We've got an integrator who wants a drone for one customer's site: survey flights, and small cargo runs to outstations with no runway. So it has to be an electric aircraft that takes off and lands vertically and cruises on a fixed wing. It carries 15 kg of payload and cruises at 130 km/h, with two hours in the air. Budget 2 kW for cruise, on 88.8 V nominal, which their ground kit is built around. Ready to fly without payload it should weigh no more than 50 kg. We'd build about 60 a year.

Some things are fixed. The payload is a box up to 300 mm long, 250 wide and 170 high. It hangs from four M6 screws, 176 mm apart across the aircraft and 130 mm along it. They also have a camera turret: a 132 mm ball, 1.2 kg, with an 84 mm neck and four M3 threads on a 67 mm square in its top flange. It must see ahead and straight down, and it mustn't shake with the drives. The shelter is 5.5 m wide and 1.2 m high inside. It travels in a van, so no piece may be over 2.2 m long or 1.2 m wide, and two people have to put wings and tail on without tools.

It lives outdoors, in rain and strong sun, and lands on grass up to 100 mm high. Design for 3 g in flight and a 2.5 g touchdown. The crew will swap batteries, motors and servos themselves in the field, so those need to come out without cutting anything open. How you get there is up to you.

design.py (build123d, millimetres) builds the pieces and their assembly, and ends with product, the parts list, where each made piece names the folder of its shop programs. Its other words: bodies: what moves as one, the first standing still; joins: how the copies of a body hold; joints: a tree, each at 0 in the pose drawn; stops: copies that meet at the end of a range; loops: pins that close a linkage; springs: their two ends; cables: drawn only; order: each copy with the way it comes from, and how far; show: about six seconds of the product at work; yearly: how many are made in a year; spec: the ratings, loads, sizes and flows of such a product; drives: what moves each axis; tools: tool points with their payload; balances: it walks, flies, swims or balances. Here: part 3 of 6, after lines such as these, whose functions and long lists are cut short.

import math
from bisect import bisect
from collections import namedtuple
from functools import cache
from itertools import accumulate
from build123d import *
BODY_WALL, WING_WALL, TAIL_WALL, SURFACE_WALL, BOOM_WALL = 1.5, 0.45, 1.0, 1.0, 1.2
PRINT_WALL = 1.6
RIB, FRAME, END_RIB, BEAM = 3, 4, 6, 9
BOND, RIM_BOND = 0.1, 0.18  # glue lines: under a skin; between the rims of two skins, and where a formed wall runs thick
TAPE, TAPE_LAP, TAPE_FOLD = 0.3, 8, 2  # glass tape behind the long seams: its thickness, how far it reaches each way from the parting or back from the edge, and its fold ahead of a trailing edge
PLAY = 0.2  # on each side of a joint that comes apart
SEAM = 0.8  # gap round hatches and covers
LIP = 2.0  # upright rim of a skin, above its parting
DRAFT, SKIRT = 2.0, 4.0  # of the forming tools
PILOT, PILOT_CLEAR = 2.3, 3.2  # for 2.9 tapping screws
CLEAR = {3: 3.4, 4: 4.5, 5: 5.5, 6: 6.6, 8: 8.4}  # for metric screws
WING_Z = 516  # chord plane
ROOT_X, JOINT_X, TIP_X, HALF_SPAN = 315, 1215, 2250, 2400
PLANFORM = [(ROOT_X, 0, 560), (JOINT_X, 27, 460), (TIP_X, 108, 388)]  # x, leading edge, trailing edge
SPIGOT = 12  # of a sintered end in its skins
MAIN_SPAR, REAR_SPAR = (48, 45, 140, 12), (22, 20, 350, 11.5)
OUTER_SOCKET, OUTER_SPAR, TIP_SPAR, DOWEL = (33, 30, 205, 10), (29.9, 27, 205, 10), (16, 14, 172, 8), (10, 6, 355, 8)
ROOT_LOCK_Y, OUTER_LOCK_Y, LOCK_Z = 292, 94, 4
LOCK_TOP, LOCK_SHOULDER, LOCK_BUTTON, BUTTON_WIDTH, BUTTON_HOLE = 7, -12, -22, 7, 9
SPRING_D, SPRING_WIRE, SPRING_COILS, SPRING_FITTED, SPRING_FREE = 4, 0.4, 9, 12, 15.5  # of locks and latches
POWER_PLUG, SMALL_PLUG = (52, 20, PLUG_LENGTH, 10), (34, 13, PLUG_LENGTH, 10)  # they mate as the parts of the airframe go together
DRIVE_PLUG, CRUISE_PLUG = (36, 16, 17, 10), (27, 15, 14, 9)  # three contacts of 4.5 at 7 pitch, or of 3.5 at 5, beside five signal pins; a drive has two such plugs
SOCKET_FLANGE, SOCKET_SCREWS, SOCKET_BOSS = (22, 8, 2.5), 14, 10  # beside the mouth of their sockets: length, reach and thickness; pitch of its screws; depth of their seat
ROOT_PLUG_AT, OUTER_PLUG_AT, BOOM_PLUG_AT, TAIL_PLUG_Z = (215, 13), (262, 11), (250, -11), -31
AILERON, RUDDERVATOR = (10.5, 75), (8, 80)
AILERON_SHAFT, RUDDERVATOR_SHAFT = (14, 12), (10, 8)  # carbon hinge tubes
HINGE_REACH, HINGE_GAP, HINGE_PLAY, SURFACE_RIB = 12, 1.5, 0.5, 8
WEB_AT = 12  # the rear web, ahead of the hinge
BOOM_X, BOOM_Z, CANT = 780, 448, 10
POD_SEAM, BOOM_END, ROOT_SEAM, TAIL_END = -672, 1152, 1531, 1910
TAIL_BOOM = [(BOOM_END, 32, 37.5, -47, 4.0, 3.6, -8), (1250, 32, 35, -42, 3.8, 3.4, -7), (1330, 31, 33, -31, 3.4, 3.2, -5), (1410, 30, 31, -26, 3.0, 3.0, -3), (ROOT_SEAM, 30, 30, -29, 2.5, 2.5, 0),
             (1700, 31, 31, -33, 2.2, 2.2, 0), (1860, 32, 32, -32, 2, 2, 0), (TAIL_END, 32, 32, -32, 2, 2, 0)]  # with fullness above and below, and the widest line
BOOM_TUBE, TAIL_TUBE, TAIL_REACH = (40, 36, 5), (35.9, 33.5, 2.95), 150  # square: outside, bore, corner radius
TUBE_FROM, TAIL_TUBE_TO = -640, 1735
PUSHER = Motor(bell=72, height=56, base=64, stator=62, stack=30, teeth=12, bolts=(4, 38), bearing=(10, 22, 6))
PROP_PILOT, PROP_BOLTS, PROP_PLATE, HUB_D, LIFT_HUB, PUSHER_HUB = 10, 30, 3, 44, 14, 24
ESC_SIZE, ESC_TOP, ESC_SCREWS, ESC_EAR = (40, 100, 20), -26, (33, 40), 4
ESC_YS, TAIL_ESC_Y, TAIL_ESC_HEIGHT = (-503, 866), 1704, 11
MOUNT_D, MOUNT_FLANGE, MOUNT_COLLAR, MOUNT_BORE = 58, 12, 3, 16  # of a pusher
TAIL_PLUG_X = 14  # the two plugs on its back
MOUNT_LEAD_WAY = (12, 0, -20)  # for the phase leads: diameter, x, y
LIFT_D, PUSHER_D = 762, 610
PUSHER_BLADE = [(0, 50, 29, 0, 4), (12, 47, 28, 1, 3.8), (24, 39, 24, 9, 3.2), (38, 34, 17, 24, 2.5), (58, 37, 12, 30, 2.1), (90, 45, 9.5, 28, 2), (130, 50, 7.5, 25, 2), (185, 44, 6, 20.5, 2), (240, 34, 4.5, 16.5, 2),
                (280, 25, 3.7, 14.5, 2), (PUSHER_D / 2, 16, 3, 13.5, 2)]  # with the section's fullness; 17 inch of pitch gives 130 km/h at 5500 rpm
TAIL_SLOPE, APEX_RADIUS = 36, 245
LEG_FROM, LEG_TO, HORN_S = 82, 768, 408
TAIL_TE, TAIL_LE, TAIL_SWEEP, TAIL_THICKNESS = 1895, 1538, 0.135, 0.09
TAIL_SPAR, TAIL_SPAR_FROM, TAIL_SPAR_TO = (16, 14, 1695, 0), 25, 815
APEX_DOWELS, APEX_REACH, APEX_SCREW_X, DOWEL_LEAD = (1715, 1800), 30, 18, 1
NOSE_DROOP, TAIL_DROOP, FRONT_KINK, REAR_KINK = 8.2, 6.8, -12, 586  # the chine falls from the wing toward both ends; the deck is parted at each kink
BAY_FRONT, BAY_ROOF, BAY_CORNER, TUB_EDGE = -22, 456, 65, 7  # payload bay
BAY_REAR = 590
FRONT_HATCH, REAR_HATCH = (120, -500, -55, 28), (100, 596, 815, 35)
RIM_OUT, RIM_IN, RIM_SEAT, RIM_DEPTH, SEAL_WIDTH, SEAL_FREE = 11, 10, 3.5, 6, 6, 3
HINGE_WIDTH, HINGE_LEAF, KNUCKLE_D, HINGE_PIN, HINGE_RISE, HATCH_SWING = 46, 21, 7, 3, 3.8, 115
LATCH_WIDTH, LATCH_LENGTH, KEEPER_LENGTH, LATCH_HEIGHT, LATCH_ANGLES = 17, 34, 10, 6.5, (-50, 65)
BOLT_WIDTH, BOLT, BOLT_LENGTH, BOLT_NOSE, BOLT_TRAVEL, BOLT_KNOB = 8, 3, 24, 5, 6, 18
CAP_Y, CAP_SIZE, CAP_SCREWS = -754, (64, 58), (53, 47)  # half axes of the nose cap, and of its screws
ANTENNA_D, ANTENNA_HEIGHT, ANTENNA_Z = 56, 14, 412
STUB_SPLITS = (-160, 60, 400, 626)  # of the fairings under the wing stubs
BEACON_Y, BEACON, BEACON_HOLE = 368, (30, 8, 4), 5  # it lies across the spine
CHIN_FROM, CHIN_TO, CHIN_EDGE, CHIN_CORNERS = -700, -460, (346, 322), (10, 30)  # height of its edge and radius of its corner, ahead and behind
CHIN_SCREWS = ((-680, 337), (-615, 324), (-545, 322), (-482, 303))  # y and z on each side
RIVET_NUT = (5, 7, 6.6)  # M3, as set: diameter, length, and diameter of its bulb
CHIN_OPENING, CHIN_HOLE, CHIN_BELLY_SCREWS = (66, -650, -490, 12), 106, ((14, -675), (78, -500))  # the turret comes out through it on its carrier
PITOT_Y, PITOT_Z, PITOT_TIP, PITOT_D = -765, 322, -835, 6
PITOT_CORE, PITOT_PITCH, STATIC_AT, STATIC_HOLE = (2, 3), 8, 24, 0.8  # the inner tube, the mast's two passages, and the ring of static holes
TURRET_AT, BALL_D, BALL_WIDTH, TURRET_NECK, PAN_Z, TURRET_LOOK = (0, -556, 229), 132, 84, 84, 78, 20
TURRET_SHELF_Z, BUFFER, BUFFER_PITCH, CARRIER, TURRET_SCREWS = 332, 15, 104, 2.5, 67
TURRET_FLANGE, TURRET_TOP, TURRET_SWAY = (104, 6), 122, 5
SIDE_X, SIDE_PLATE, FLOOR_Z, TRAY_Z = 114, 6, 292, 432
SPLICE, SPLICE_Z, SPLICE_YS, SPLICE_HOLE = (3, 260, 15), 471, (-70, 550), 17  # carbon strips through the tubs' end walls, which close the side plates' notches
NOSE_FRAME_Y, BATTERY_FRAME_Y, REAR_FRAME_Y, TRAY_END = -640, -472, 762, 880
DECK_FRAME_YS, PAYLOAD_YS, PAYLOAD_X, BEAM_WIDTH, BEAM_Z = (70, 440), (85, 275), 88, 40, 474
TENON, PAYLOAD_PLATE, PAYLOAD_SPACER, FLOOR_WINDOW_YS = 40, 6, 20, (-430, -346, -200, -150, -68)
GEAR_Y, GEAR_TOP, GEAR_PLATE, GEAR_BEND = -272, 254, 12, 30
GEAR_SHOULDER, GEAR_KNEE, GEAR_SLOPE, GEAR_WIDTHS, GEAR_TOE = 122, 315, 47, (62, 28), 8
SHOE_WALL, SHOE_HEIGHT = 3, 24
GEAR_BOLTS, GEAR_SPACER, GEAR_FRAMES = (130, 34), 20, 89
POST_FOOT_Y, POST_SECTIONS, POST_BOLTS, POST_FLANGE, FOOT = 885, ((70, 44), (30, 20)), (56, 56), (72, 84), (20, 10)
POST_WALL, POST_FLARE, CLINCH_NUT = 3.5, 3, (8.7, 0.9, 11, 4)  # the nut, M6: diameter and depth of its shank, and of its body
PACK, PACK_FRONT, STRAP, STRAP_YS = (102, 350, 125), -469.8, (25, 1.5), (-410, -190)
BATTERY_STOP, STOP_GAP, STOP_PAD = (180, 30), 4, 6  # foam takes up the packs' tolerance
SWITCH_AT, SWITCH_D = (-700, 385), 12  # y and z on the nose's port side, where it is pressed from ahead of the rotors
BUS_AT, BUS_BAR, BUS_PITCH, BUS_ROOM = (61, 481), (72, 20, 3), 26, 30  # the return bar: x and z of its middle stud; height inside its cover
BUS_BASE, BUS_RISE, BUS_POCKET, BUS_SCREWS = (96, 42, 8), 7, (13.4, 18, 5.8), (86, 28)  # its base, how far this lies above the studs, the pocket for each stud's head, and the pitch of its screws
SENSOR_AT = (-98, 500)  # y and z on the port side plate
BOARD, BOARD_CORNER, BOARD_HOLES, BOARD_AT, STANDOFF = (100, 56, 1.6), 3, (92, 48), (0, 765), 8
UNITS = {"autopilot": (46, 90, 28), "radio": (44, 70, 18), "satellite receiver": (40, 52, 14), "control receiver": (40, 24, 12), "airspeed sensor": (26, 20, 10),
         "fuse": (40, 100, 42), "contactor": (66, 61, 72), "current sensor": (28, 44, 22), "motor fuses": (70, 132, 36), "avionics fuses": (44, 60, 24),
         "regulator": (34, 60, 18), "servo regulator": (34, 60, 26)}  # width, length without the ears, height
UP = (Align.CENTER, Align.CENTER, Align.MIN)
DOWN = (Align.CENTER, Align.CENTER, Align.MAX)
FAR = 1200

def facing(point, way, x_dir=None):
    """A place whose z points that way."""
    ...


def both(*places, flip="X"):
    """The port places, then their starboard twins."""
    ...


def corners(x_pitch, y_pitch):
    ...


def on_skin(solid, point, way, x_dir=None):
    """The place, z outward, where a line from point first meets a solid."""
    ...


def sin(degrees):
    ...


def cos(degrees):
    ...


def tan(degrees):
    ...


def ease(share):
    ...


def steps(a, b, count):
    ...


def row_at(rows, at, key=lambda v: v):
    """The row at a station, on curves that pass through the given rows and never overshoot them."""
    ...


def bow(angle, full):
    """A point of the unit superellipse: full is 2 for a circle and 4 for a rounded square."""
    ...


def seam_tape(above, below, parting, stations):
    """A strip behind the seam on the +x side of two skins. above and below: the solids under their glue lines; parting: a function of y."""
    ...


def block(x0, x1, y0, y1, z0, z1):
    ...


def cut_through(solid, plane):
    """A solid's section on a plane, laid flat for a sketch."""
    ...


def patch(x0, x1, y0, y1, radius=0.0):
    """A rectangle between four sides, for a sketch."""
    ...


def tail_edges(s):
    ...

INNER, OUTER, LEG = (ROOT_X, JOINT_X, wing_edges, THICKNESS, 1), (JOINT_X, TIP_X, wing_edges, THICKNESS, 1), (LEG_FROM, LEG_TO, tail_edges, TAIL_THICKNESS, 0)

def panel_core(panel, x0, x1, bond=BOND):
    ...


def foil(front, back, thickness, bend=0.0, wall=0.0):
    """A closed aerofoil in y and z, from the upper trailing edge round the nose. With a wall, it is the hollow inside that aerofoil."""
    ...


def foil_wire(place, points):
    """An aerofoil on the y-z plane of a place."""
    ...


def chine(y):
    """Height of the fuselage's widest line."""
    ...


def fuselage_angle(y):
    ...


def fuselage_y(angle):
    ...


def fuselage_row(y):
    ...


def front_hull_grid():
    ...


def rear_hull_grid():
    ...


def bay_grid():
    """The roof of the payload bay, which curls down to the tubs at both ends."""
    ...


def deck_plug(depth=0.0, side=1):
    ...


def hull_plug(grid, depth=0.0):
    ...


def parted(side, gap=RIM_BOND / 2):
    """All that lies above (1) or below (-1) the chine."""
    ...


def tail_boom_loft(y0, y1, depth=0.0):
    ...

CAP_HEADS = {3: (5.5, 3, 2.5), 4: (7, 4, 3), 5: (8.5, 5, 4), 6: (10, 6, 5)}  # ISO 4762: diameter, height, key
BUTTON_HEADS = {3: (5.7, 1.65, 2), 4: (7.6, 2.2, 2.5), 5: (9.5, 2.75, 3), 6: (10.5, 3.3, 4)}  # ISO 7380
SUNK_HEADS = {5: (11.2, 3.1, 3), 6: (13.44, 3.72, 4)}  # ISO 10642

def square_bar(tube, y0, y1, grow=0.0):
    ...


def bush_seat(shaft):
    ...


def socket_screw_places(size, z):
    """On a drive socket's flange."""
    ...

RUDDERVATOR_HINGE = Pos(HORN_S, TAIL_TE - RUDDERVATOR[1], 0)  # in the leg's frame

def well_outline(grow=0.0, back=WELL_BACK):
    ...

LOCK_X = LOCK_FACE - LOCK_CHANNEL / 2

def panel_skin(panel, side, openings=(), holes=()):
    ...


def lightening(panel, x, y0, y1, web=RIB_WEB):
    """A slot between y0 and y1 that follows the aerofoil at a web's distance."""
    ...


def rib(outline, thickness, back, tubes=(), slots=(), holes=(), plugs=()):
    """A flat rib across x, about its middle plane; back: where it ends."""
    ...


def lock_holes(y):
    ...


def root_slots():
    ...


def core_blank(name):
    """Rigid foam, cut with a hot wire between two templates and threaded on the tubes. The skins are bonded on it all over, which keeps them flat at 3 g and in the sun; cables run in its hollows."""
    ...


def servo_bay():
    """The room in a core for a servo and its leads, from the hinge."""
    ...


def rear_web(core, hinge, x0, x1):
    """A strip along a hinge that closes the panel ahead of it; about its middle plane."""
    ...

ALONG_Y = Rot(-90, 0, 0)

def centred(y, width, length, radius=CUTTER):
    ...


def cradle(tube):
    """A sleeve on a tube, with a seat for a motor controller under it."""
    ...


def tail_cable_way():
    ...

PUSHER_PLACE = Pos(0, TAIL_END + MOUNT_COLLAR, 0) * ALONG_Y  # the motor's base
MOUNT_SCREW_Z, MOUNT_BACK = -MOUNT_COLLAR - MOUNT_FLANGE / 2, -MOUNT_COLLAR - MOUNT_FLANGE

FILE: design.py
MOUNT_PROFILE = [(MOUNT_BORE / 2, 0), (TAIL_BOOM[-1][1], 0), (TAIL_BOOM[-1][1], -MOUNT_COLLAR), (MOUNT_D / 2, -MOUNT_COLLAR), (MOUNT_D / 2, MOUNT_BACK + 0.5), (MOUNT_D / 2 - 0.5, MOUNT_BACK),
                 (MOUNT_BORE / 2, MOUNT_BACK)]
TAIL_MOUTH = TAIL_END - MOUNT_FLANGE - BOND - CRUISE_PLUG[2] - PLAY
TAIL_PLUGS = [facing((side * TAIL_PLUG_X, TAIL_MOUTH, 0), (0, 1, 0), (-1, 0, 0)) for side in (1, -1)]  # starboard, with their flanges up: the controller's supply, and the motor's phases


def mount_screw_places(radius):
    return [Rot(0, 0, angle) * facing((radius, 0, MOUNT_SCREW_Z), (1, 0, 0)) for angle in (0, 90, 180)]


def make_pusher_mount():
    """The motor is screwed to z = 0; three M3 screws hold the flange in the tail root's bore. The motor's plug is bonded on its back, which keeps the controller's plug home as well."""
    with BuildPart() as mount:
        with BuildSketch(Plane.XZ):
            Polygon(*MOUNT_PROFILE, align=None)
        revolve(axis=Axis.Z)
        with PolarLocations(PUSHER.bolts[1] / 2, 4, 45):
            Hole(CLEAR[4] / 2)
        with Locations(MOUNT_LEAD_WAY[1:]):
            Hole(MOUNT_LEAD_WAY[0] / 2)
        with Locations(*mount_screw_places(MOUNT_D / 2)):
            Hole(1.5, 9)
    return mount.part


def pusher_section(x, hand):
    chord, thick, angle, full = row_at(PUSHER_BLADE, abs(x))
    lead, foiled = math.copysign(1, x * hand), ease((abs(x) - 15) / 40)  # the side of the leading edge; the hub grows into an aerofoil
    points = [(0, u * chord / 2, v * thick / 2 * (1 + 0.45 * foiled * lead * u) + 0.03 * foiled * chord * (1 - u * u)) for u, v in (bow(a, full) for a in steps(0, 360, 24))]
    points = [(Pos(x, 0, 0) * Rot(lead * angle, 0, 0) * Pos(point)).position for point in points]
    return Wire([Edge.make_spline(half, parameters=list(range(13))) for half in (points[:13], points[12:])])


def wooden_propeller(hand):
    """It thrusts toward +z; hand 1 turns anticlockwise about z."""
    with BuildPart() as prop:
        add(Solid.make_loft([pusher_section(PUSHER_D / 2 * t * (1 + t * t) / 2, hand) for t in steps(-1, 1, 36)]))
        Box(2 * PUSHER_D, PUSHER_D, PUSHER_HUB, mode=Mode.INTERSECT)
        Hole(PROP_PILOT / 2)
        with PolarLocations(PROP_BOLTS / 2, 4, 45):
            Hole(CLEAR[4] / 2)
    return prop.part


def make_clockwise_pusher():
    return wooden_propeller(-1)


def make_anticlockwise_pusher():
    return wooden_propeller(1)


# ---------------------------------------------------------------- tail, in the starboard leg's frame: x along the leg

LEG_FRAME = Pos(-BOOM_X, 0, BOOM_Z) * Rot(0, -TAIL_SLOPE, 0)
LEG_IN_BOOM = Rot(0, CANT - TAIL_SLOPE, 0)
HINGE_Y = TAIL_TE - RUDDERVATOR[1]
WEB_Y = HINGE_Y - WEB_AT - RIB - BOND
LEG_REACH = (BOOM_X - APEX_RADIUS * sin(TAIL_SLOPE)) / cos(TAIL_SLOPE)
APEX_CENTRE = Pos(LEG_REACH, 0, -APEX_RADIUS)
APEX_TOP = APEX_CENTRE * Rot(0, TAIL_SLOPE, 0) * Pos(0, 0, APEX_RADIUS - 1)  # on the dowels' plane, at x = 0 of the aircraft
APEX_SCREW = APEX_TOP * facing((-APEX_SCREW_X, APEX_DOWELS[0], -8.5), (0, 0, -1))


def leg_notches(side):
    return [RUDDERVATOR_HINGE * well_outline(BOND, 20)] * (side < 0)


def leg_skin(side):
    return panel_skin(LEG, side, [patch(0, FAR, HINGE_Y - RUDDERVATOR[0] - HINGE_GAP, 2 * FAR), *leg_notches(side)])


def make_starboard_leg_upper_skin():
    return leg_skin(1)


def make_starboard_leg_lower_skin():
    return leg_skin(-1)


def make_port_leg_upper_skin():
    return mirror(leg_skin(1), Plane.YZ)


def make_port_leg_lower_skin():
    return mirror(leg_skin(-1), Plane.YZ)


@cache
def make_starboard_tail_core():
    with BuildPart() as foam:
        add(core_blank("tail core"))
        add(block(0, FAR, WEB_Y, 2 * FAR, -FAR, FAR), mode=Mode.SUBTRACT)
        add(RUDDERVATOR_HINGE * servo_bay(), mode=Mode.SUBTRACT)
    return foam.part


def make_port_tail_core():
    return mirror(make_starboard_tail_core(), Plane.YZ)


def make_ruddervator_web():
    return rear_web(panel_core(LEG, LEG_FROM, LEG_TO), RUDDERVATOR_HINGE, LEG_FROM + PLAY + BOND - HORN_S, LEG_TO - PLAY - BOND - HORN_S)


def leg_foil(s, wall=0.0):
    return foil(*tail_edges(s), TAIL_THICKNESS, 0, wall)


def leg_spigot(s0, s1):
    return panel_core(LEG, s0, s1) & block(0, FAR, 0, WEB_Y, -FAR, FAR)


def leg_rod(d, y, s0, s1):
    return Solid.make_cylinder(d / 2, s1 - s0, Plane((s0, y, 0), z_dir=(1, 0, 0)))


def leg_passage(s, run):
    return Solid.extrude(Plane.YZ.offset(s) * lightening(LEG, s, TAIL_SPAR[2] + 14, WEB_Y - 14, 4).face(), (run, 0, 0))

def make_starboard_tail_root():
    """The end of the tail boom with the leg's root on it, in the boom's frame. A bar across it carries the drive's sockets; the controller's plug and socket are passed aft under it, on their leads."""
    seat, under = TAIL_MOUTH - PLAY - SOCKET_FLANGE[2], CRUISE_PLUG[1] / 2 + BOND
    rear_wall, bulkhead, edge, d = TAIL_END - 34, TAIL_ESC_Y - ESC_SCREWS[1] / 2 - 3, LEG_FROM + PLAY - BOND, TAIL_SPAR[0]
    stub = lambda s0, s1, wall: LEG_IN_BOOM * Solid.make_loft([foil_wire(Pos(s, 0, 0), leg_foil(s, wall)) for s in (s0, s1)], ruled=True)
    with BuildPart() as root:
        add(tail_boom_loft(ROOT_SEAM, TAIL_END))
        add(stub(10, edge, 0))
        add(LEG_IN_BOOM * leg_spigot(edge, LEG_FROM + SPIGOT))
        add(tail_boom_loft(ROOT_SEAM + 4, rear_wall, PRINT_WALL), mode=Mode.SUBTRACT)
        add(stub(15, edge - 3, PRINT_WALL), mode=Mode.SUBTRACT)
        add(LEG_IN_BOOM * leg_passage(LEG_FROM + SPIGOT, -SPIGOT - 6), mode=Mode.SUBTRACT)
        with Locations(Pos(0, rear_wall - 1, 0) * ALONG_Y):
            Cylinder(MOUNT_D / 2 + 0.15, 40, align=UP, mode=Mode.SUBTRACT)
        add(tail_boom_loft(bulkhead - 3, bulkhead, PRINT_WALL / 2))
        add(tail_boom_loft(seat - SOCKET_BOSS, seat, PRINT_WALL / 2) & block(-FAR, FAR, 0, 2 * FAR, under, under + SOCKET_FLANGE[1]))
        with Locations(*(plug * place for plug in TAIL_PLUGS for place in socket_screw_places(CRUISE_PLUG, -PLAY - SOCKET_FLANGE[2]))):
            Hole(PILOT / 2, SOCKET_BOSS + 1)
        extrude(Pos(0, 0, ESC_TOP) * centred(TAIL_ESC_Y, ESC_SIZE[0] + 2, ESC_SIZE[1] + 2, 7), -30, mode=Mode.SUBTRACT)
        add(Pos(0, TAIL_ESC_Y, 0) * cradle(TAIL_TUBE))
        add(LEG_IN_BOOM * leg_rod(d + 5, TAIL_SPAR[2], 5, edge - 1))
        add(LEG_IN_BOOM * leg_rod(RUDDERVATOR_SHAFT[0] + 5, HINGE_Y, edge - HINGE_REACH - 4, edge - 1))
        add(LEG_IN_BOOM * leg_rod(d + 2 * BOND, TAIL_SPAR[2], TAIL_SPAR_FROM - BOND, FAR), mode=Mode.SUBTRACT)
        add(LEG_IN_BOOM * leg_rod(bush_seat(RUDDERVATOR_SHAFT), HINGE_Y, edge - HINGE_REACH - 1, FAR), mode=Mode.SUBTRACT)
        add(square_bar(TAIL_TUBE, 0, TAIL_TUBE_TO, BOND), mode=Mode.SUBTRACT)
        for y in (ROOT_SEAM + 5, bulkhead + 1):
            extrude(Plane.XZ.offset(-y) * tail_cable_way(), 6, mode=Mode.SUBTRACT)
        with Locations(*(PUSHER_PLACE * place for place in mount_screw_places(MOUNT_D / 2))):
            Hole(CLEAR[3] / 2, 6)
    return root.part


def make_port_tail_root():
    return mirror(make_starboard_tail_root(), Plane.YZ)


def apex_loft(start, end, wall=0.0):
    """From s = start round the arch, to so many degrees."""
    nose = lambda angle: LEG_REACH + 60 * (1 - (1 - angle / TAIL_SLOPE) ** 2)
    arc = [foil_wire(APEX_CENTRE * Rot(0, angle, 0) * Pos(0, 0, APEX_RADIUS), leg_foil(nose(angle), wall)) for angle in steps(0, end, 6)]
    return Solid.make_loft([foil_wire(Pos(start, 0, 0), leg_foil(start, wall)), *arc])


def make_starboard_apex():
    edge, d = LEG_TO - PLAY + BOND, TAIL_SPAR[0]
    dowel = lambda d, y, s0, s1: APEX_TOP * leg_rod(d, y, s0, s1)
    with BuildPart() as apex:
        add(apex_loft(edge, TAIL_SLOPE - 0.02))
        add(leg_spigot(LEG_TO - SPIGOT, edge))
        with BuildPart(mode=Mode.SUBTRACT):
            add(apex_loft(edge + 3, TAIL_SLOPE - 1, PRINT_WALL))
            add(leg_rod(d + 8, TAIL_SPAR[2], LEG_TO, TAIL_SPAR_TO + 3), mode=Mode.SUBTRACT)
            add(leg_rod(RUDDERVATOR_SHAFT[0] + 10, HINGE_Y, LEG_TO, edge + HINGE_REACH + 4), mode=Mode.SUBTRACT)
            for y in APEX_DOWELS:
                add(dowel(DOWEL[0] + 14, y, -APEX_REACH - 3, 0), mode=Mode.SUBTRACT)
        add(leg_passage(LEG_TO - SPIGOT, SPIGOT + 6), mode=Mode.SUBTRACT)
        add(leg_rod(d + 2 * BOND, TAIL_SPAR[2], 0, TAIL_SPAR_TO + BOND), mode=Mode.SUBTRACT)
        add(leg_rod(bush_seat(RUDDERVATOR_SHAFT), HINGE_Y, 0, edge + HINGE_REACH + 1), mode=Mode.SUBTRACT)
        for y in APEX_DOWELS:
            add(dowel(DOWEL[0] + 0.2, y, -APEX_REACH - 0.3, 1), mode=Mode.SUBTRACT)
        with Locations(APEX_SCREW):
            Cylinder(BUTTON_HEADS[3][0] / 2 + 0.5, 10, align=UP, mode=Mode.SUBTRACT)
            Cylinder(CLEAR[3] / 2, 8, align=DOWN, mode=Mode.SUBTRACT)
    return apex.part


def make_apex_dowel():
    """A rod along z that reaches into both halves, with an M3 thread for a screw in each."""
    with BuildPart() as dowel:
        Cylinder(DOWEL[0] / 2, 2 * APEX_REACH)
        chamfer(dowel.edges().filter_by(GeomType.CIRCLE), DOWEL_LEAD)
        with Locations(*(facing((0, 0, way * APEX_SCREW_X), (1, 0, 0)) for way in (1, -1))):
            Hole(1.5)
    return dowel.part


def make_port_apex():
    return mirror(make_starboard_apex(), Plane.YZ)


# ---------------------------------------------------------------- fuselage skins, in the aircraft's frame

GLUED = BODY_WALL + BOND  # depth of what is bonded under a skin
NOSE_FRAME = Rot(NOSE_DROOP, 0, 0)  # z square to the chine ahead of the wing
NOSE = Pos(0, FRONT_KINK, WING_Z) * NOSE_FRAME  # the origin of nose deck and front hull
ROOT_BUTTON = (ROOT_X + LOCK_X, ROOT_LOCK_Y, BUTTON_HOLE)


def hatch_outline(hatch, grow=0.0):
    half, front, back, radius = hatch
    return patch(-half - grow, half + grow, front - grow, back + grow, radius + grow)


def cap_outline(grow=0.0):
    with BuildSketch() as outline:
        with Locations((0, CAP_Y)):
            Ellipse(CAP_SIZE[0] + grow, CAP_SIZE[1] + grow)
    return outline.sketch


def under_deck(outline, top, bottom):
    """A layer between two depths under the deck's outside, within an outline."""
    with BuildPart() as layer:
        extrude(outline, FAR)
        add(deck_plug(top), mode=Mode.INTERSECT)
        add(deck_plug(bottom), mode=Mode.SUBTRACT)
        add(parted(1, 3), mode=Mode.INTERSECT)
    return layer.part


def on_deck(x, y, x_dir=(1, 0, 0), depth=0.0):
    return on_skin(deck_plug(depth), (x, y, FAR), (0, 0, -1), x_dir)


def deck_skin(y0, y1):
    with BuildPart() as skin:
        add(deck_plug())
        add(deck_plug(BODY_WALL), mode=Mode.SUBTRACT)
        add(parted(1) & block(PLAY - ROOT_X, ROOT_X - PLAY, y0 + BOND / 2, y1 - BOND / 2, 0, FAR), mode=Mode.INTERSECT)
    return skin.part


def on_nose_rim(point):
    """A point as the router sees it, over the nose deck standing on its rim."""
    x, y, _ = (NOSE.inverse() * Pos(point)).position
    return Vector(x, y)


def nose_opening(outline):
    rows = [[on_nose_rim(on_deck(p.X, p.Y).position) for p in edge.positions(steps(0, 1, 24 if edge.is_closed else 6))] for edge in outline.edges()]
    return Face(Wire([Edge.make_spline(row[:-1], periodic=True) if len(rows) == 1 else Edge.make_spline(row) for row in rows]))


def make_nose_deck():
    end = FRONT_KINK - BOND
    seam = [on_nose_rim(on_deck(x, FRONT_KINK - BOND / 2, depth=BODY_WALL).position) for x in steps(-225, 225, 18)]
    around = [seam[-1], *(on_nose_rim((x, y, WING_Z)) for x, y in ((245, end), (FAR, end), (FAR, 60), (-FAR, 60), (-FAR, end), (-245, end))), seam[0]]
    with BuildPart() as deck:
        add(NOSE.inverse() * deck_skin(-FAR, 0))
        for opening in (nose_opening(hatch_outline(FRONT_HATCH)), nose_opening(cap_outline()), Face(Wire([Edge.make_spline(seam), *Wire.make_polygon(around, close=False).edges()]))):
            extrude(opening, FAR, dir=(0, 0, 1), both=True, mode=Mode.SUBTRACT)
    return deck.part.fix()


def make_centre_deck():
    with BuildPart() as deck:
        add(deck_skin(FRONT_KINK, REAR_KINK))
        with Locations((0, BEACON_Y)):
            Hole(BEACON_HOLE / 2)
    return deck.part.fix()


def make_tail_deck():
    with BuildPart() as deck:
        add(deck_skin(REAR_KINK, FAR))
        extrude(hatch_outline(REAR_HATCH), FAR, mode=Mode.SUBTRACT)
    return deck.part.fix()


def make_front_hatch():
    return under_deck(hatch_outline(FRONT_HATCH, -SEAM), 0, BODY_WALL)


def make_rear_hatch():
    return under_deck(hatch_outline(REAR_HATCH, -SEAM), 0, BODY_WALL)


@cache
def root_fairing():
    first, *_, last = STUB_SPLITS
    depth = lambda y: chine(y) - LIP - on_skin(deck_plug(BODY_WALL, -1), (fuselage_row(y)[0] - 3, y, 0), (0, 0, 1)).position.Z
    with BuildSketch() as plan:
        with BuildLine():
            side = Spline(*((fuselage_row(y)[0] + BOND - max(depth(y) - 1, 0) * tan(DRAFT), y) for y in steps(first, last, 12)))
            Polyline(side @ 1, (ROOT_X - PLAY, last), (ROOT_X - PLAY, first), side @ 0)
        make_face()
    with BuildPart() as fairing:
        extrude(plan.sketch, FAR, dir=(0, 0, 1))
        add(deck_plug(0, -1), mode=Mode.INTERSECT)
        add(deck_plug(BODY_WALL, -1), mode=Mode.SUBTRACT)
        add(parted(-1), mode=Mode.INTERSECT)
        with Locations(ROOT_BUTTON[:2]):
            Hole(BUTTON_HOLE / 2)
    return fairing.part


def make_port_root_fairing(k):
    """The underside of the wing stub, in three lengths."""
    with BuildPart() as length:
        add(root_fairing())
        add(block(0, FAR, STUB_SPLITS[k] + BOND / 2, STUB_SPLITS[k + 1] - BOND / 2, 0, FAR), mode=Mode.INTERSECT)
    return length.part


def make_starboard_root_fairing(k):
    return mirror(make_port_root_fairing(k), Plane.YZ)


def tub(grid, holes):
    """holes: place and diameter."""
    with BuildPart() as skin:
        add(hull_plug(grid))
        add(hull_plug(grid, BODY_WALL), mode=Mode.SUBTRACT)
        add(parted(-1), mode=Mode.INTERSECT)
        for place, d in holes:
            with Locations(place):
                Hole(d / 2, 20)
    return skin.part


def belly(grid, x, y):
    """The place on a tub's underside at x and y, with z plumb down."""
    return facing(on_skin(hull_plug(grid), (x, y, 0), (0, 0, 1)).position, (0, 0, -1))


@cache
def chin_screw_places():
    hull = hull_plug(front_hull_grid)
    return both(*(on_skin(hull, (FAR, *at), (-1, 0, 0)) for at in CHIN_SCREWS), *(on_skin(hull, (*at, 0), (0, 0, 1)) for at in CHIN_BELLY_SCREWS))


@cache
def switch_place():
    return on_skin(hull_plug(front_hull_grid), (FAR, *SWITCH_AT), (-1, 0, 0))


def chin_opening():
    half, front, back, radius = CHIN_OPENING
    return Pos(0, (front + back) / 2, fuselage_row((front + back) / 2)[2]) * NOSE_FRAME * centred(0, 2 * half, back - front, radius)


PITOT_WAYS = [PITOT_Y + way * PITOT_PITCH / 2 for way in (-1, 1)]  # static and total pressure
GEAR_POINTS = [(x, GEAR_Y + y) for x, y in corners(*GEAR_BOLTS)]
POST_POINTS = [(x, REAR_FRAME_Y + y) for x, y in corners(*POST_BOLTS)]
PAYLOAD_POINTS = [(side * PAYLOAD_X, y) for y in PAYLOAD_YS for side in (1, -1)]
POST_SEAT, BACKING_TOP, AERIAL_Y, DRAIN_Y = 260, 292, REAR_FRAME_Y - 16, BAY_REAR + 25
SPLICE_X, KEEL_X = SIDE_X + SIDE_PLATE / 2 + BOND + SPLICE[0] / 2, POST_FLANGE[0] / 2 + BOND + FRAME / 2


def splice_holes(y, way):
    return [(place, SPLICE_HOLE) for place in both(facing((SPLICE_X, y, SPLICE_Z), (0, way, 0)))]


def front_hull_holes():
    return [*((belly(front_hull_grid, *at), 13) for at in GEAR_POINTS), *((belly(front_hull_grid, 0, y), 5) for y in PITOT_WAYS), (switch_place(), SWITCH_D + 0.5),
            *((place, RIVET_NUT[0]) for place in chin_screw_places()), *splice_holes(BAY_FRONT, 1)]


def rear_hull_holes():
    return [*((belly(rear_hull_grid, *at), 8) for at in POST_POINTS), (belly(rear_hull_grid, 0, AERIAL_Y), 10), (belly(rear_hull_grid, 0, DRAIN_Y), 4), *splice_holes(BAY_REAR, -1)]


def bay_holes():
    return [*((belly(bay_grid, *at), 13) for at in PAYLOAD_POINTS),
            *((place, MAIN_SPAR[0] + 2) for place in both(facing((fuselage_row(MAIN_SPAR[2])[0], MAIN_SPAR[2], WING_Z + MAIN_SPAR[3]), (1, 0, 0))))]


def make_front_hull():
    with BuildPart() as hull:
        add(NOSE.inverse() * tub(front_hull_grid, front_hull_holes()))
        extrude(NOSE.inverse() * chin_opening(), 50, both=True, mode=Mode.SUBTRACT)
    return hull.part


def make_rear_hull():
    return tub(rear_hull_grid, rear_hull_holes())


def make_bay_roof():
    with BuildPart() as roof:
        add(hull_plug(bay_grid))
        add(hull_plug(bay_grid, BODY_WALL), mode=Mode.SUBTRACT)
        add(block(-FAR, FAR, BAY_FRONT + BOND, BAY_REAR - BOND, 0, WING_Z - RIM_BOND / 2), mode=Mode.INTERSECT)
        for place, d in bay_holes():
            with Locations(place):
                Hole(d / 2, 20)
    return roof.part


def make_port_chin_panel():
    """It parts under the keel, so that both halves come off sideways past the turret."""
    with BuildPart() as panel:
        with BuildSketch(Plane.YZ) as side:
            Polygon((CHIN_FROM, 200), (CHIN_TO, 200), (CHIN_TO, CHIN_EDGE[1]), (CHIN_FROM, CHIN_EDGE[0]), align=None)
            for corner, radius in zip(side.vertices().sort_by(Axis.Y)[::-1], CHIN_CORNERS):
                fillet(side.vertices().sort_by_distance(corner)[0], radius)
        extrude(amount=200, dir=(1, 0, 0))
        split(bisect_by=Plane.YZ.offset(PLAY))
        add(hull_plug(front_hull_grid, -PRINT_WALL), mode=Mode.INTERSECT)
        add(hull_plug(front_hull_grid, -BOND), mode=Mode.SUBTRACT)
        with Locations(TURRET_AT):
            Hole(CHIN_HOLE / 2)
        with Locations(*chin_screw_places()):
            Hole(CLEAR[3] / 2, 5)
    return panel.part


def make_starboard_chin_panel():
    return mirror(make_port_chin_panel(), Plane.YZ)


CHINE_TAPES = {front_hull_grid: (-820, -220), rear_hull_grid: (692, 915)}  # from, to


@cache
def chine_tape(grid):
    """Between a tub and the deck, to port."""
    stations = map(fuselage_y, steps(*map(fuselage_angle, CHINE_TAPES[grid]), 16))
    return seam_tape(deck_plug(BODY_WALL + RIM_BOND), hull_plug(grid, BODY_WALL + RIM_BOND), chine, stations)


def make_chine_tape(grid, mirrored=False):
    return mirror(chine_tape(grid), Plane.YZ) if mirrored else chine_tape(grid)


# ---------------------------------------------------------------- hatches and fittings

def hatch_rim(hatch, y0=-FAR, y1=FAR):
    """It is bonded under the deck round an opening; the seal lies on its step."""
    with BuildPart() as rim:
        add(under_deck((hatch_outline(hatch, RIM_OUT) - hatch_outline(hatch, -RIM_IN)) & patch(-FAR, FAR, y0, y1), GLUED, RIM_DEPTH))
        add(Solid.extrude(hatch_outline(hatch).face(), (0, 0, FAR)) - deck_plug(RIM_SEAT + BOND), mode=Mode.SUBTRACT)
    return rim.part


RIM_SPLIT = sum(FRONT_HATCH[1:3]) / 2 - 30  # the long rim is sintered in two halves


def make_front_rim_fore():
    return hatch_rim(FRONT_HATCH, y1=RIM_SPLIT - BOND / 2)


def make_front_rim_aft():
    return hatch_rim(FRONT_HATCH, y0=RIM_SPLIT + BOND / 2)


def make_rear_rim():
    return hatch_rim(REAR_HATCH)


def make_seal(hatch):
    return under_deck(hatch_outline(hatch, -2) - hatch_outline(hatch, -2 - SEAL_WIDTH), RIM_SEAT - SEAL_FREE, RIM_SEAT)


@cache
def hinge_place(hatch):
    """On the hinge's axis, with the hatch toward -y."""
    place = on_deck(0, hatch[2] - SEAM / 2) if hatch == FRONT_HATCH else on_deck(0, hatch[1] + SEAM / 2, (-1, 0, 0))
    return place * Pos(0, 0, HINGE_RISE)


def hinge_leaf(hatch, way):
    """The deck's leaf (1) has the outer knuckles and the stops, the hatch's (-1) the middle knuckle."""
    half, middle, radius = HINGE_WIDTH / 2, HINGE_WIDTH / 4, KNUCKLE_D / 2
    with BuildPart() as leaf:
        extrude(patch(-half, half, way * (radius + 0.3), way * HINGE_LEAF, 1.5), -8)
        for x0, x1 in [(-half, -middle), (middle, half)] if way > 0 else [(0.3 - middle, middle - 0.3)]:
            with BuildSketch(Plane.YZ.offset(x0)):
                Circle(radius)
                add(patch(0, way * (radius + 3), -radius + 0.4, 0))
                if way > 0:
                    Polygon((0, 0), (3 * radius, 0), (-2 * radius * cos(HATCH_SWING), 2 * radius * sin(HATCH_SWING)), align=None)
                else:
                    Polygon((0, 0), (-0.3 * radius, 0.9 * radius), (-4 * radius, 0), align=None)  # stiffens the neck
                Circle(HINGE_PIN / 2 + (0.05 if way > 0 else 0.15), mode=Mode.SUBTRACT)
            extrude(amount=x1 - x0)
        add(hinge_place(hatch).inverse() * deck_plug(-BOND), mode=Mode.SUBTRACT)
    return leaf.part


def make_front_deck_leaf():
    return hinge_leaf(FRONT_HATCH, 1)


def make_front_hatch_leaf():
    return hinge_leaf(FRONT_HATCH, -1)


def make_rear_deck_leaf():
    return hinge_leaf(REAR_HATCH, 1)


def make_rear_hatch_leaf():
    return hinge_leaf(REAR_HATCH, -1)


BOLT_Z, BOLT_BACK = 3.2, BOLT_NOSE - BOLT_LENGTH
KNOB_X = BOLT_NOSE - BOLT_KNOB


@cache
def latch_place(hatch):
    """On the hatch's free port corner, with x toward the hatch."""
    half, front, back, radius = hatch
    angle = LATCH_ANGLES[hatch == REAR_HATCH]
    y = front + radius if hatch == FRONT_HATCH else back - radius
    return on_deck(half - radius + radius * cos(angle), y + radius * sin(angle), (-cos(angle), -sin(angle), 0))


def latch_block(hatch, keeper):
    """The bolt's housing on the deck, or its keeper on the hatch."""
    x0, x1 = (1.8, 1.8 + KEEPER_LENGTH) if keeper else (-1.2 - LATCH_LENGTH, -1.2)
    below, above = (0.1, 0.4) if keeper else (0.4, 0.1)  # the bolt's play lies on the side that the seal doesn't load
    with BuildPart() as part:
        extrude(Pos(0, 0, LATCH_HEIGHT) * patch(x0, x1, -LATCH_WIDTH / 2, LATCH_WIDTH / 2, 2), -LATCH_HEIGHT - 9)
        chamfer(part.edges().group_by(Axis.Z)[-1], 0.8)
        add(latch_place(hatch).inverse() * deck_plug(-BOND), mode=Mode.SUBTRACT)
        add(block(BOLT_BACK - BOLT_TRAVEL, BOLT_NOSE + 1.5, -BOLT_WIDTH / 2 - 0.25, BOLT_WIDTH / 2 + 0.25, BOLT_Z - BOLT / 2 - below, BOLT_Z + BOLT / 2 + above), mode=Mode.SUBTRACT)
        if not keeper:
            with Locations(facing((BOLT_BACK - SPRING_FITTED, 0, BOLT_Z), (1, 0, 0))):
                Cylinder(SPRING_D / 2 + 0.2, LATCH_LENGTH, align=UP, mode=Mode.SUBTRACT)
            with BuildSketch(Plane.XY.offset(BOLT_Z)):
                SlotCenterPoint((KNOB_X - BOLT_TRAVEL / 2 - 0.25, 0), (KNOB_X - 0.25, 0), CAP_HEADS[3][0] + 0.5)
            extrude(amount=LATCH_HEIGHT, both=True, mode=Mode.SUBTRACT)
    return part.part


def make_port_front_latch():
    return latch_block(FRONT_HATCH, False)


def make_port_front_keeper():
    return latch_block(FRONT_HATCH, True)


def make_port_rear_latch():
    return latch_block(REAR_HATCH, False)


def make_port_rear_keeper():
    return latch_block(REAR_HATCH, True)


def make_starboard_front_latch():
    return mirror(make_port_front_latch(), Plane.XZ)


def make_starboard_front_keeper():
    return mirror(make_port_front_keeper(), Plane.XZ)


def make_starboard_rear_latch():
    return mirror(make_port_rear_latch(), Plane.XZ)


def make_starboard_rear_keeper():
    return mirror(make_port_rear_keeper(), Plane.XZ)


def make_latch_bolt():
    """M3 for the knob."""
    with BuildPart() as bolt:
        with BuildSketch(Plane.XY.offset(BOLT_Z)) as outline:
            add(patch(BOLT_BACK, BOLT_NOSE, -BOLT_WIDTH / 2, BOLT_WIDTH / 2))
            fillet(outline.vertices().group_by(Axis.X)[-1], 1.5)
            with Locations((KNOB_X, 0)):
                Circle(1.5, mode=Mode.SUBTRACT)
        extrude(amount=BOLT / 2, both=True)
    return bolt.part


@cache
def cap_screw_places():
    return [on_deck(CAP_SCREWS[0] * cos(a), CAP_Y + CAP_SCREWS[1] * sin(a)) for a in (0, 90, 180, 270)]


def make_nose_cap():
    with BuildPart() as cap:
        add(under_deck(cap_outline(-SEAM), 0, GLUED))
        with Locations(*cap_screw_places()):
            Hole(PILOT_CLEAR / 2, 4)
    return cap.part


def make_antenna_cup():
    """Its rim is bonded under the deck and takes the cap's screws."""
    inner = CAP_SCREWS[0] - CAP_SIZE[0] - 8
    with BuildPart() as cup:
        extrude(Pos(0, 0, ANTENNA_Z - 2) * cap_outline(inner + 2), 60)
        add(block(-FAR, FAR, -FAR, 0, ANTENNA_Z + 6, FAR) - deck_plug(GLUED + 2), mode=Mode.SUBTRACT)
        add(under_deck(cap_outline(7), GLUED, RIM_DEPTH + 3))
        extrude(Pos(0, 0, ANTENNA_Z) * cap_outline(inner), 60, mode=Mode.SUBTRACT)
        with Locations((0, CAP_Y + ANTENNA_D / 2 + 6, ANTENNA_Z)):
            Hole(4, 5)
        with Locations(*cap_screw_places()):
            Hole(PILOT / 2, 11)
    return cup.part


def make_antenna():
    with BuildPart() as antenna:
        Cylinder(ANTENNA_D / 2, ANTENNA_HEIGHT, align=UP)
        fillet(antenna.edges().group_by(Axis.Z)[-1], 5)
    return antenna.part


def make_beacon():
    with BuildPart() as beacon:
        with BuildSketch():
            SlotOverall(*BEACON[:2])
        extrude(amount=BEACON[2], taper=15)
        Cylinder(2, 6, align=DOWN)
    return beacon.part


PITOT_SOCKET, PITOT_BACK = 20, PITOT_WAYS[0] - 3  # half the mast's foot; where the probe's outer tube ends


def make_pitot_mast():
    """The probe's outer tube opens into the front passage and its inner tube into the rear one."""
    with BuildPart() as mast:
        with BuildSketch(Plane.XY.offset(PITOT_Z)):
            with Locations((0, PITOT_Y)):
                Ellipse(4, 12)
        extrude(amount=40)
        add(hull_plug(front_hull_grid, -BOND), mode=Mode.SUBTRACT)
        with Locations(Pos(0, PITOT_Y, PITOT_Z) * ALONG_Y):
            Cylinder(PITOT_D / 2 + 2, 2 * PITOT_SOCKET)
            Cylinder(PITOT_CORE[1] / 2 + BOND, PITOT_PITCH, mode=Mode.SUBTRACT)
        with Locations(Pos(0, PITOT_BACK, PITOT_Z) * ALONG_Y):
            Cylinder(PITOT_D / 2 + BOND, PITOT_SOCKET, align=DOWN, mode=Mode.SUBTRACT)
            Cylinder(PITOT_D / 2 - 0.5, 4, align=UP, mode=Mode.SUBTRACT)
        with Locations(*((0, y, PITOT_Z - 2) for y in PITOT_WAYS)):
            Cylinder(2.2, 50, align=UP, mode=Mode.SUBTRACT)
    return mast.part


def make_pitot_tube():
    """Total pressure runs down the inner tube; static pressure enters by four holes, and runs between the two."""
    with BuildPart() as tube:
        Cylinder(PITOT_D / 2, PITOT_BACK - PITOT_TIP, align=UP)
        chamfer(tube.edges().group_by(Axis.Z)[0], 1.5)
        with Locations((0, 0, STATIC_AT - 4)):
            Cylinder(PITOT_D / 2 - 0.7, PITOT_Y - PITOT_TIP, align=UP, mode=Mode.SUBTRACT)
        with Locations(*(facing((0, 0, STATIC_AT), way) for way in ((1, 0, 0), (0, 1, 0)))):
            Cylinder(STATIC_HOLE / 2, 2 * PITOT_D, mode=Mode.SUBTRACT)
        with Locations((0, 0, 5)):
            Cylinder(PITOT_CORE[1] / 2, PITOT_WAYS[1] - 2 - PITOT_TIP - 5, align=UP)
        Hole(PITOT_CORE[0] / 2)
    return tube.part


# ---------------------------------------------------------------- fuselage frame

FRONT_WALL_Y, REAR_WALL_Y = BAY_FRONT - GLUED - END_RIB / 2, BAY_REAR + GLUED + END_RIB / 2  # middles of the frames on the tubs' end walls
FLOOR_ENDS, SHELF_ENDS = (BATTERY_FRAME_Y + FRAME / 2, FRONT_WALL_Y - END_RIB / 2), (NOSE_FRAME_Y + FRAME / 2, BATTERY_FRAME_Y - FRAME / 2)
FLOOR_TOP, TRAY_TOP, SHELF_TOP, GEAR_BOARD_Z = FLOOR_Z + FRAME, TRAY_Z + FRAME, TURRET_SHELF_Z + FRAME, GEAR_TOP + GEAR_SPACER
STOP_Y = PACK_FRONT + PACK[1] + STOP_GAP
TENON_X, LAP_Z, FLOOR_TENON_YS, TRAY_TENON_Y, DECK_TENON_Z, KEEL_TENON_Z = 45, 390, (-340, -100), 680, 505, 330
BOARD_POINTS = [(BOARD_AT[0] + x, BOARD_AT[1] + y) for x, y in corners(*BOARD_HOLES)]
REAR_ANTENNA_Y, AERIAL_WAY_AT = 838, (-68, 715)

WALL_FACE = facing((0, FLOOR_ENDS[1], 0), (0, -1, 0), (1, 0, 0))
TRAY_FACE, SHELF_FACE = Pos(0, 0, TRAY_TOP), Pos(0, 0, SHELF_TOP)
LYING = Rot(0, 0, 90)
WALL_UNITS = [("fuse", Pos(-50, 488) * LYING), ("contactor", Pos(76, 425)), ("motor fuses", Pos(-34, 420) * LYING),
              *((kind, Pos(x, 341)) for kind, x in (("avionics fuses", 0), ("regulator", 88), ("regulator", -48), ("regulator", -88), ("servo regulator", 48)))]
SIDE_FACE, SIDE_UNITS = facing((SIDE_X - SIDE_PLATE / 2, 0, 0), (-1, 0, 0), (0, -1, 0)), [("current sensor", Pos(-SENSOR_AT[0], SENSOR_AT[1]))]
TRAY_UNITS = [("autopilot", Pos(0, 664)), ("radio", Pos(-68, 655)), ("satellite receiver", Pos(68, 700)), ("control receiver", Pos(68, 632))]
SHELF_UNITS = [("airspeed sensor", Pos(95, -530))]
BUS_POINTS = [(x, BUS_RISE + y) for x, y in corners(*BUS_SCREWS)]  # of the base's screws, from the middle stud
STUD_XS, BAR_SCREW_XS, COVER_POINTS = (-BUS_PITCH, 0, BUS_PITCH), (BUS_PITCH / 2, -BUS_PITCH / 2), [(side * BUS_SCREWS[0] / 2, BUS_RISE) for side in (1, -1)]


def ear_places(units):
    return [place * Pos(0, side * (UNITS[kind][1] / 2 + 5), 0) for kind, place in units for side in (1, -1)]


def ear_holes(units, d):
    return [(d, *tuple(place.position)[:2]) for place in ear_places(units)]


def board(plane, thickness, outline, tenons=(), cuts=(), holes=()):
    """A flat piece of plywood about its middle plane."""
    with BuildPart() as part:
        with BuildSketch(plane):
            add(outline)
            for shape in tenons:
                add(shape)
            for shape in cuts:
                add(shape, mode=Mode.SUBTRACT)
            for d, x, y in holes:
                with Locations((x, y)):
                    Circle(d / 2, mode=Mode.SUBTRACT)
        extrude(amount=thickness / 2, both=True)
    return part.part


def hull_outline(grid, y, top=None):
    return cut_through(hull_plug(grid, GLUED), Plane.XZ.offset(-y)) & patch(-FAR, FAR, 0, top or chine(y) - 3).face()


def hull_plan(grid, z, y0, y1):
    return cut_through(hull_plug(grid, GLUED), Plane.XY.offset(z)) & patch(-FAR, FAR, y0 + BOND, y1 - BOND).face()


def tenons(y0, y1, grow=0.0, x=TENON_X):
    """A pair of tenons between y0 and y1, or with grow their mortises."""
    return [patch(side * x - TENON / 2 - grow, side * x + TENON / 2 + grow, y0 - grow, y1 + grow) for side in (1, -1)]


def side_mortises(ys):
    return [patch(side * SIDE_X - SIDE_PLATE / 2 - BOND, side * SIDE_X + SIDE_PLATE / 2 + BOND, y - TENON / 2 - BOND, y + TENON / 2 + BOND) for y in ys for side in (1, -1)]


def mortises(x, width, z, height):
    """An upright one on each side."""
    return [patch(side * x - width / 2 - 1.5 * BOND, side * x + width / 2 + 1.5 * BOND, z - height / 2 - 1.5 * BOND, z + height / 2 + 1.5 * BOND) for side in (1, -1)]


def splice_slots():
    """Wider than the strips toward the inside, as the laser wants."""
    return mortises(SPLICE_X - 1, SPLICE[0] + 2, SPLICE_Z, SPLICE[2])


def make_splice_strip():
    with BuildPart() as strip:
        Box(*SPLICE)
    return strip.part


def make_nose_frame():
    return board(Plane.XZ, FRAME, hull_outline(front_hull_grid, NOSE_FRAME_Y - FRAME / 2, chine(NOSE_FRAME_Y) - TAPE_LAP - 2), (), [*tenons(TURRET_SHELF_Z, SHELF_TOP, BOND), patch(-90, 90, 376, 404, 12)])


def make_battery_frame():
    laps = [patch(side * SIDE_X - SIDE_PLATE / 2 - BOND, side * SIDE_X + SIDE_PLATE / 2 + BOND, LAP_Z, FAR) for side in (1, -1)]
    cuts = [*tenons(FLOOR_Z, FLOOR_TOP, BOND), *tenons(TURRET_SHELF_Z, SHELF_TOP, BOND), *laps, patch(-109, 109, 352, 384, 8), patch(-90, 90, 412, 428, 7)]
    return board(Plane.XZ, FRAME, hull_outline(front_hull_grid, BATTERY_FRAME_Y - FRAME / 2, chine(BATTERY_FRAME_Y) - TAPE_LAP - 2), (), cuts)


def make_front_wall_frame():
    return board(Plane.XZ, END_RIB, hull_outline(front_hull_grid, FRONT_WALL_Y + END_RIB / 2 - 0.1), (), [*tenons(FLOOR_Z, FLOOR_TOP, 1.5 * BOND), *splice_slots()],
                 [*ear_holes(WALL_UNITS, PILOT), *((PILOT, BUS_AT[0] + x, BUS_AT[1] + z) for x, z in BUS_POINTS)])


def make_rear_wall_frame():
    """It is bonded by its face, and stays clear of the tub's corner."""
    windows = [*(patch(side * 46, side * 94, 315, 412, 20) for side in (1, -1)), patch(-22, 22, 290, 412, 20), patch(-88, 88, 452, 496, 18)]
    cuts = [*tenons(TRAY_Z, TRAY_TOP, 1.5 * BOND), *mortises(KEEL_X, FRAME, KEEL_TENON_Z, TENON), *splice_slots(), *windows]
    return board(Plane.XZ, END_RIB, offset(hull_outline(rear_hull_grid, REAR_WALL_Y - END_RIB / 2 + 0.1), -1.5), (), cuts)


def make_keel_plate():
    """One is bonded on each side of the post's backing; they take the moment of the raked post to the wall frame."""
    front, back = REAR_WALL_Y + END_RIB / 2 + BOND, REAR_FRAME_Y - FRAME / 2 - BOND
    with BuildSketch() as outline:
        add(patch(front, back, 0, TRAY_Z - BOND))
        add(patch(front, REAR_FRAME_Y + POST_FLANGE[1] / 2, 0, BACKING_TOP - BOND))
        add(cut_through(hull_plug(rear_hull_grid, GLUED), Plane.YZ.offset(KEEL_X + FRAME / 2)), mode=Mode.INTERSECT)
    tenon = patch(front - END_RIB + 1, front + 1, KEEL_TENON_Z - TENON / 2, KEEL_TENON_Z + TENON / 2)
    return board(Plane.YZ, FRAME, outline.sketch, [tenon], [patch(front + 30, back - 18, 325, 405, 20)])


def make_post_frame():
    cuts = [patch(-KEEL_X - FRAME / 2 - BOND, KEEL_X + FRAME / 2 + BOND, 0, BACKING_TOP), *(patch(side * 14, side * 82, 318, 414, 22) for side in (1, -1))]
    return board(Plane.XZ, FRAME, hull_outline(rear_hull_grid, REAR_FRAME_Y + FRAME / 2, TRAY_Z - BOND), [patch(-TENON / 2, TENON / 2, TRAY_Z - 1, TRAY_TOP)], cuts)

def make_gear_frame(way):
    return board(Plane.XZ, BEAM, hull_outline(front_hull_grid, GEAR_Y + way * GEAR_FRAMES / 2 - BEAM / 2, FLOOR_Z - BOND), (), tenons(GEAR_BOARD_Z, GEAR_BOARD_Z + END_RIB, 2 * BOND, GEAR_BOLTS[0] / 2))


def make_gear_board():
    """Aluminium plate, with a tenon into each frame in line with the bolts. These end in its clinch nuts, under the closed floor."""
    reach = (GEAR_FRAMES + BEAM) / 2
    return board(Plane.XY, END_RIB, centred(GEAR_Y, GEAR_BOLTS[0] + TENON, GEAR_FRAMES - BEAM - 2 * BOND, 0), tenons(GEAR_Y - reach, GEAR_Y + reach, x=GEAR_BOLTS[0] / 2),
                 [centred(GEAR_Y, 86, 60, 12)], [(CLINCH_NUT[0], *at) for at in GEAR_POINTS])


def make_battery_floor():
    slots = [patch(side * PACK[0], side * (PACK[0] + FRAME), y - STRAP[0] / 2 - PLAY, y + STRAP[0] / 2 + PLAY) for y in STRAP_YS for side in (1, -1)]
    windows = [patch(side * 16, side * 84, y - 20, y + 20, 15) for y in FLOOR_WINDOW_YS for side in (1, -1)]
    return board(Plane.XY, FRAME, hull_plan(front_hull_grid, FLOOR_Z, *FLOOR_ENDS), tenons(FLOOR_ENDS[0] - FRAME, FLOOR_ENDS[1] + END_RIB - 1), [*slots, *windows, *side_mortises(FLOOR_TENON_YS), *tenons(STOP_Y, STOP_Y + BEAM, 1.5 * BOND)])


def make_battery_stop():
    width, height = BATTERY_STOP
    return board(Plane.XZ, BEAM, patch(-width / 2, width / 2, FLOOR_TOP + BOND, FLOOR_TOP + height), tenons(FLOOR_Z, FLOOR_TOP + 1))


def make_battery_pad():
    with BuildPart() as pad:
        Box(BATTERY_STOP[0], STOP_PAD, BATTERY_STOP[1] - 5)
    return pad.part


BUFFER_POINTS = [(x, TURRET_AT[1] + y) for x, y in corners(BUFFER_PITCH, BUFFER_PITCH)]


def make_turret_shelf():
    holes = [(TURRET_NECK + 2 * TURRET_SWAY, *TURRET_AT[:2]), *((CLEAR[4], *at) for at in BUFFER_POINTS), *ear_holes(SHELF_UNITS, CLEAR[3])]
    return board(Plane.XY, FRAME, hull_plan(front_hull_grid, TURRET_SHELF_Z, *SHELF_ENDS), tenons(SHELF_ENDS[0] - FRAME, SHELF_ENDS[1] + FRAME), (), holes)


def make_avionics_tray():
    holes = [*ear_holes(TRAY_UNITS, CLEAR[3]), *((CLEAR[3], *at) for at in BOARD_POINTS), (10, *AERIAL_WAY_AT)]
    cuts = [*side_mortises([TRAY_TENON_Y]), centred(REAR_FRAME_Y, TENON + 2 * BOND, FRAME + 2 * BOND, 0)]
    return board(Plane.XY, FRAME, hull_plan(rear_hull_grid, TRAY_Z, REAR_WALL_Y + END_RIB / 2, TRAY_END), tenons(REAR_WALL_Y - END_RIB / 2 + 1, REAR_WALL_Y + END_RIB), cuts, holes)


def make_side_plate():
    """It runs from the battery bay to the avionics, straddles both tubs' end walls, and carries the wing's sleeves."""
    plane = Plane.YZ.offset(SIDE_X + SIDE_PLATE / 2)
    front, step, back = BATTERY_FRAME_Y - 14, FRONT_HATCH[2] + RIM_OUT - 3, REAR_FRAME_Y + 10
    chined = lambda y0, y1, z: Face(Wire.make_polygon([(y0, z), (y1, z), (y1, chine(y1) + 2), (y0, chine(y0) + 2)]))
    with BuildSketch() as outline:
        add(cut_through(deck_plug(GLUED), plane) & patch(step, back, 0, FAR).face())
        add(cut_through(deck_plug(RIM_DEPTH + BOND), plane) & patch(front, step, 0, FAR).face())
        add(cut_through(hull_plug(bay_grid, GLUED), plane) & patch(BAY_FRONT, BAY_REAR, TRAY_TOP, FAR).face())
        add(chined(front, BAY_FRONT, FLOOR_TOP))
        add(chined(BAY_REAR, back, TRAY_TOP))
    cuts = [patch(front - 1, FLOOR_ENDS[0] + BOND, 0, LAP_Z), patch(BATTERY_FRAME_Y - FRAME / 2 - BOND, FLOOR_ENDS[0] + BOND, 0, chine(BATTERY_FRAME_Y)),
            patch(FLOOR_ENDS[1] - BOND, BAY_FRONT + BOND, 0, WING_Z), patch(BAY_REAR - BOND, REAR_WALL_Y + END_RIB / 2 + BOND, 0, WING_Z),
            patch(-445, -290, 325, 450, 35), patch(-255, -85, 325, 450, 35), patch(180, 250, 502, 544, 18), patch(318, 410, 478, 500, 10), patch(462, 550, 484, 520, 16), patch(690, 750, 454, 488, 16),
            *(patch(y - BEAM_WIDTH / 2 - BOND, y + BEAM_WIDTH / 2 + BOND, BEAM_Z - BOND, BEAM_Z + BEAM + BOND) for y in PAYLOAD_YS),
            *(patch(y - FRAME / 2 - 1.5 * BOND, y + FRAME / 2 + 1.5 * BOND, DECK_TENON_Z - BOND, DECK_TENON_Z + TENON / 2 + BOND) for y in DECK_FRAME_YS)]
    pegs = [*(patch(y - TENON / 2, y + TENON / 2, FLOOR_Z, FLOOR_TOP + 1) for y in FLOOR_TENON_YS), patch(TRAY_TENON_Y - TENON / 2, TRAY_TENON_Y + TENON / 2, TRAY_Z, TRAY_TOP + 1)]
    return board(Plane.YZ, SIDE_PLATE, outline.sketch, pegs, cuts, [*((d + 2 * BOND, y, WING_Z + z) for d, _, y, z in (MAIN_SPAR, REAR_SPAR)), *((d, -y, z) for d, y, z in ear_holes(SIDE_UNITS, PILOT))])


def make_deck_frame(k):
    y, half = DECK_FRAME_YS[k], SIDE_X - SIDE_PLATE / 2 - BOND
    with BuildSketch() as outline:
        add(cut_through(deck_plug(GLUED), Plane.XZ.offset(-y - FRAME / 2 * (1 if k else -1))))
        add(patch(-half, half, DECK_TENON_Z - 8, WING_Z))
        add(patch(-half, half, 0, FAR), mode=Mode.INTERSECT)
    return board(Plane.XZ, FRAME, outline.sketch, [patch(-half - SIDE_PLATE, half + SIDE_PLATE, DECK_TENON_Z, DECK_TENON_Z + TENON / 2)], [patch(-84, 84, DECK_TENON_Z + 6, WING_Z + (34 if k else 46), 16)])


def make_stub_rib():
    plane = Plane.YZ.offset(ROOT_X - PLAY)
    with BuildSketch() as outline:
        with Locations((0, -WING_Z)):
            for side in (1, -1):
                add(cut_through(deck_plug(GLUED, side), plane) & patch(-FAR, FAR, WING_Z, WING_Z + side * FAR).face())
        add(patch(-FAR, 3, -FAR, FAR), mode=Mode.SUBTRACT)
    return rib(outline.sketch, END_RIB, PLANFORM[0][2] - 14, [MAIN_SPAR, REAR_SPAR], root_slots(), lock_holes(ROOT_LOCK_Y), [(POWER_PLUG, ROOT_PLUG_AT)])


def make_payload_beam():
    return board(Plane.XY, BEAM, centred(0, 2 * SIDE_X + 16, BEAM_WIDTH, 2), (), [centred(0, 120, 18, 8)], [(CLEAR[6], side * PAYLOAD_X, 0) for side in (1, -1)])


def make_payload_plate():
    """With four M6 threads for the load, in the bay's front half. Its own bolts lie flush in its underside."""
    middle = sum(PAYLOAD_YS) / 2
    with BuildPart() as plate:
        with BuildSketch():
            add(centred(middle, 2 * PAYLOAD_X + 30, PAYLOAD_YS[1] - PAYLOAD_YS[0] + 30, 14))
            add(centred(middle, 2 * PAYLOAD_X - 22, PAYLOAD_YS[1] - PAYLOAD_YS[0] - 22, 24), mode=Mode.SUBTRACT)
            with Locations(*((x, middle + y) for x, y in corners(2 * PAYLOAD_X, 130))):
                Circle(3, mode=Mode.SUBTRACT)
        extrude(amount=-PAYLOAD_PLATE)
        with Locations(*at_points(PAYLOAD_POINTS, -PAYLOAD_PLATE, OVER)):
            CounterSinkHole(CLEAR[6] / 2, SUNK_HEADS[6][0] / 2, counter_sink_angle=90)
    return plate.part


# ---------------------------------------------------------------- landing gear

GEAR_UNDER = GEAR_TOP - GEAR_PLATE
GEAR_SETBACKS = GEAR_BEND * tan(GEAR_SLOPE / 2), GEAR_BEND * tan(45 - GEAR_SLOPE / 2)
GEAR_RUN = GEAR_KNEE - GEAR_PLATE / 2 - GEAR_SHOULDER
GEAR_FLATS = GEAR_SHOULDER - GEAR_SETBACKS[0], GEAR_RUN / cos(GEAR_SLOPE) - sum(GEAR_SETBACKS), GEAR_UNDER - GEAR_RUN * tan(GEAR_SLOPE) - GEAR_SETBACKS[1] - SHOE_WALL  # middle, leg, foot
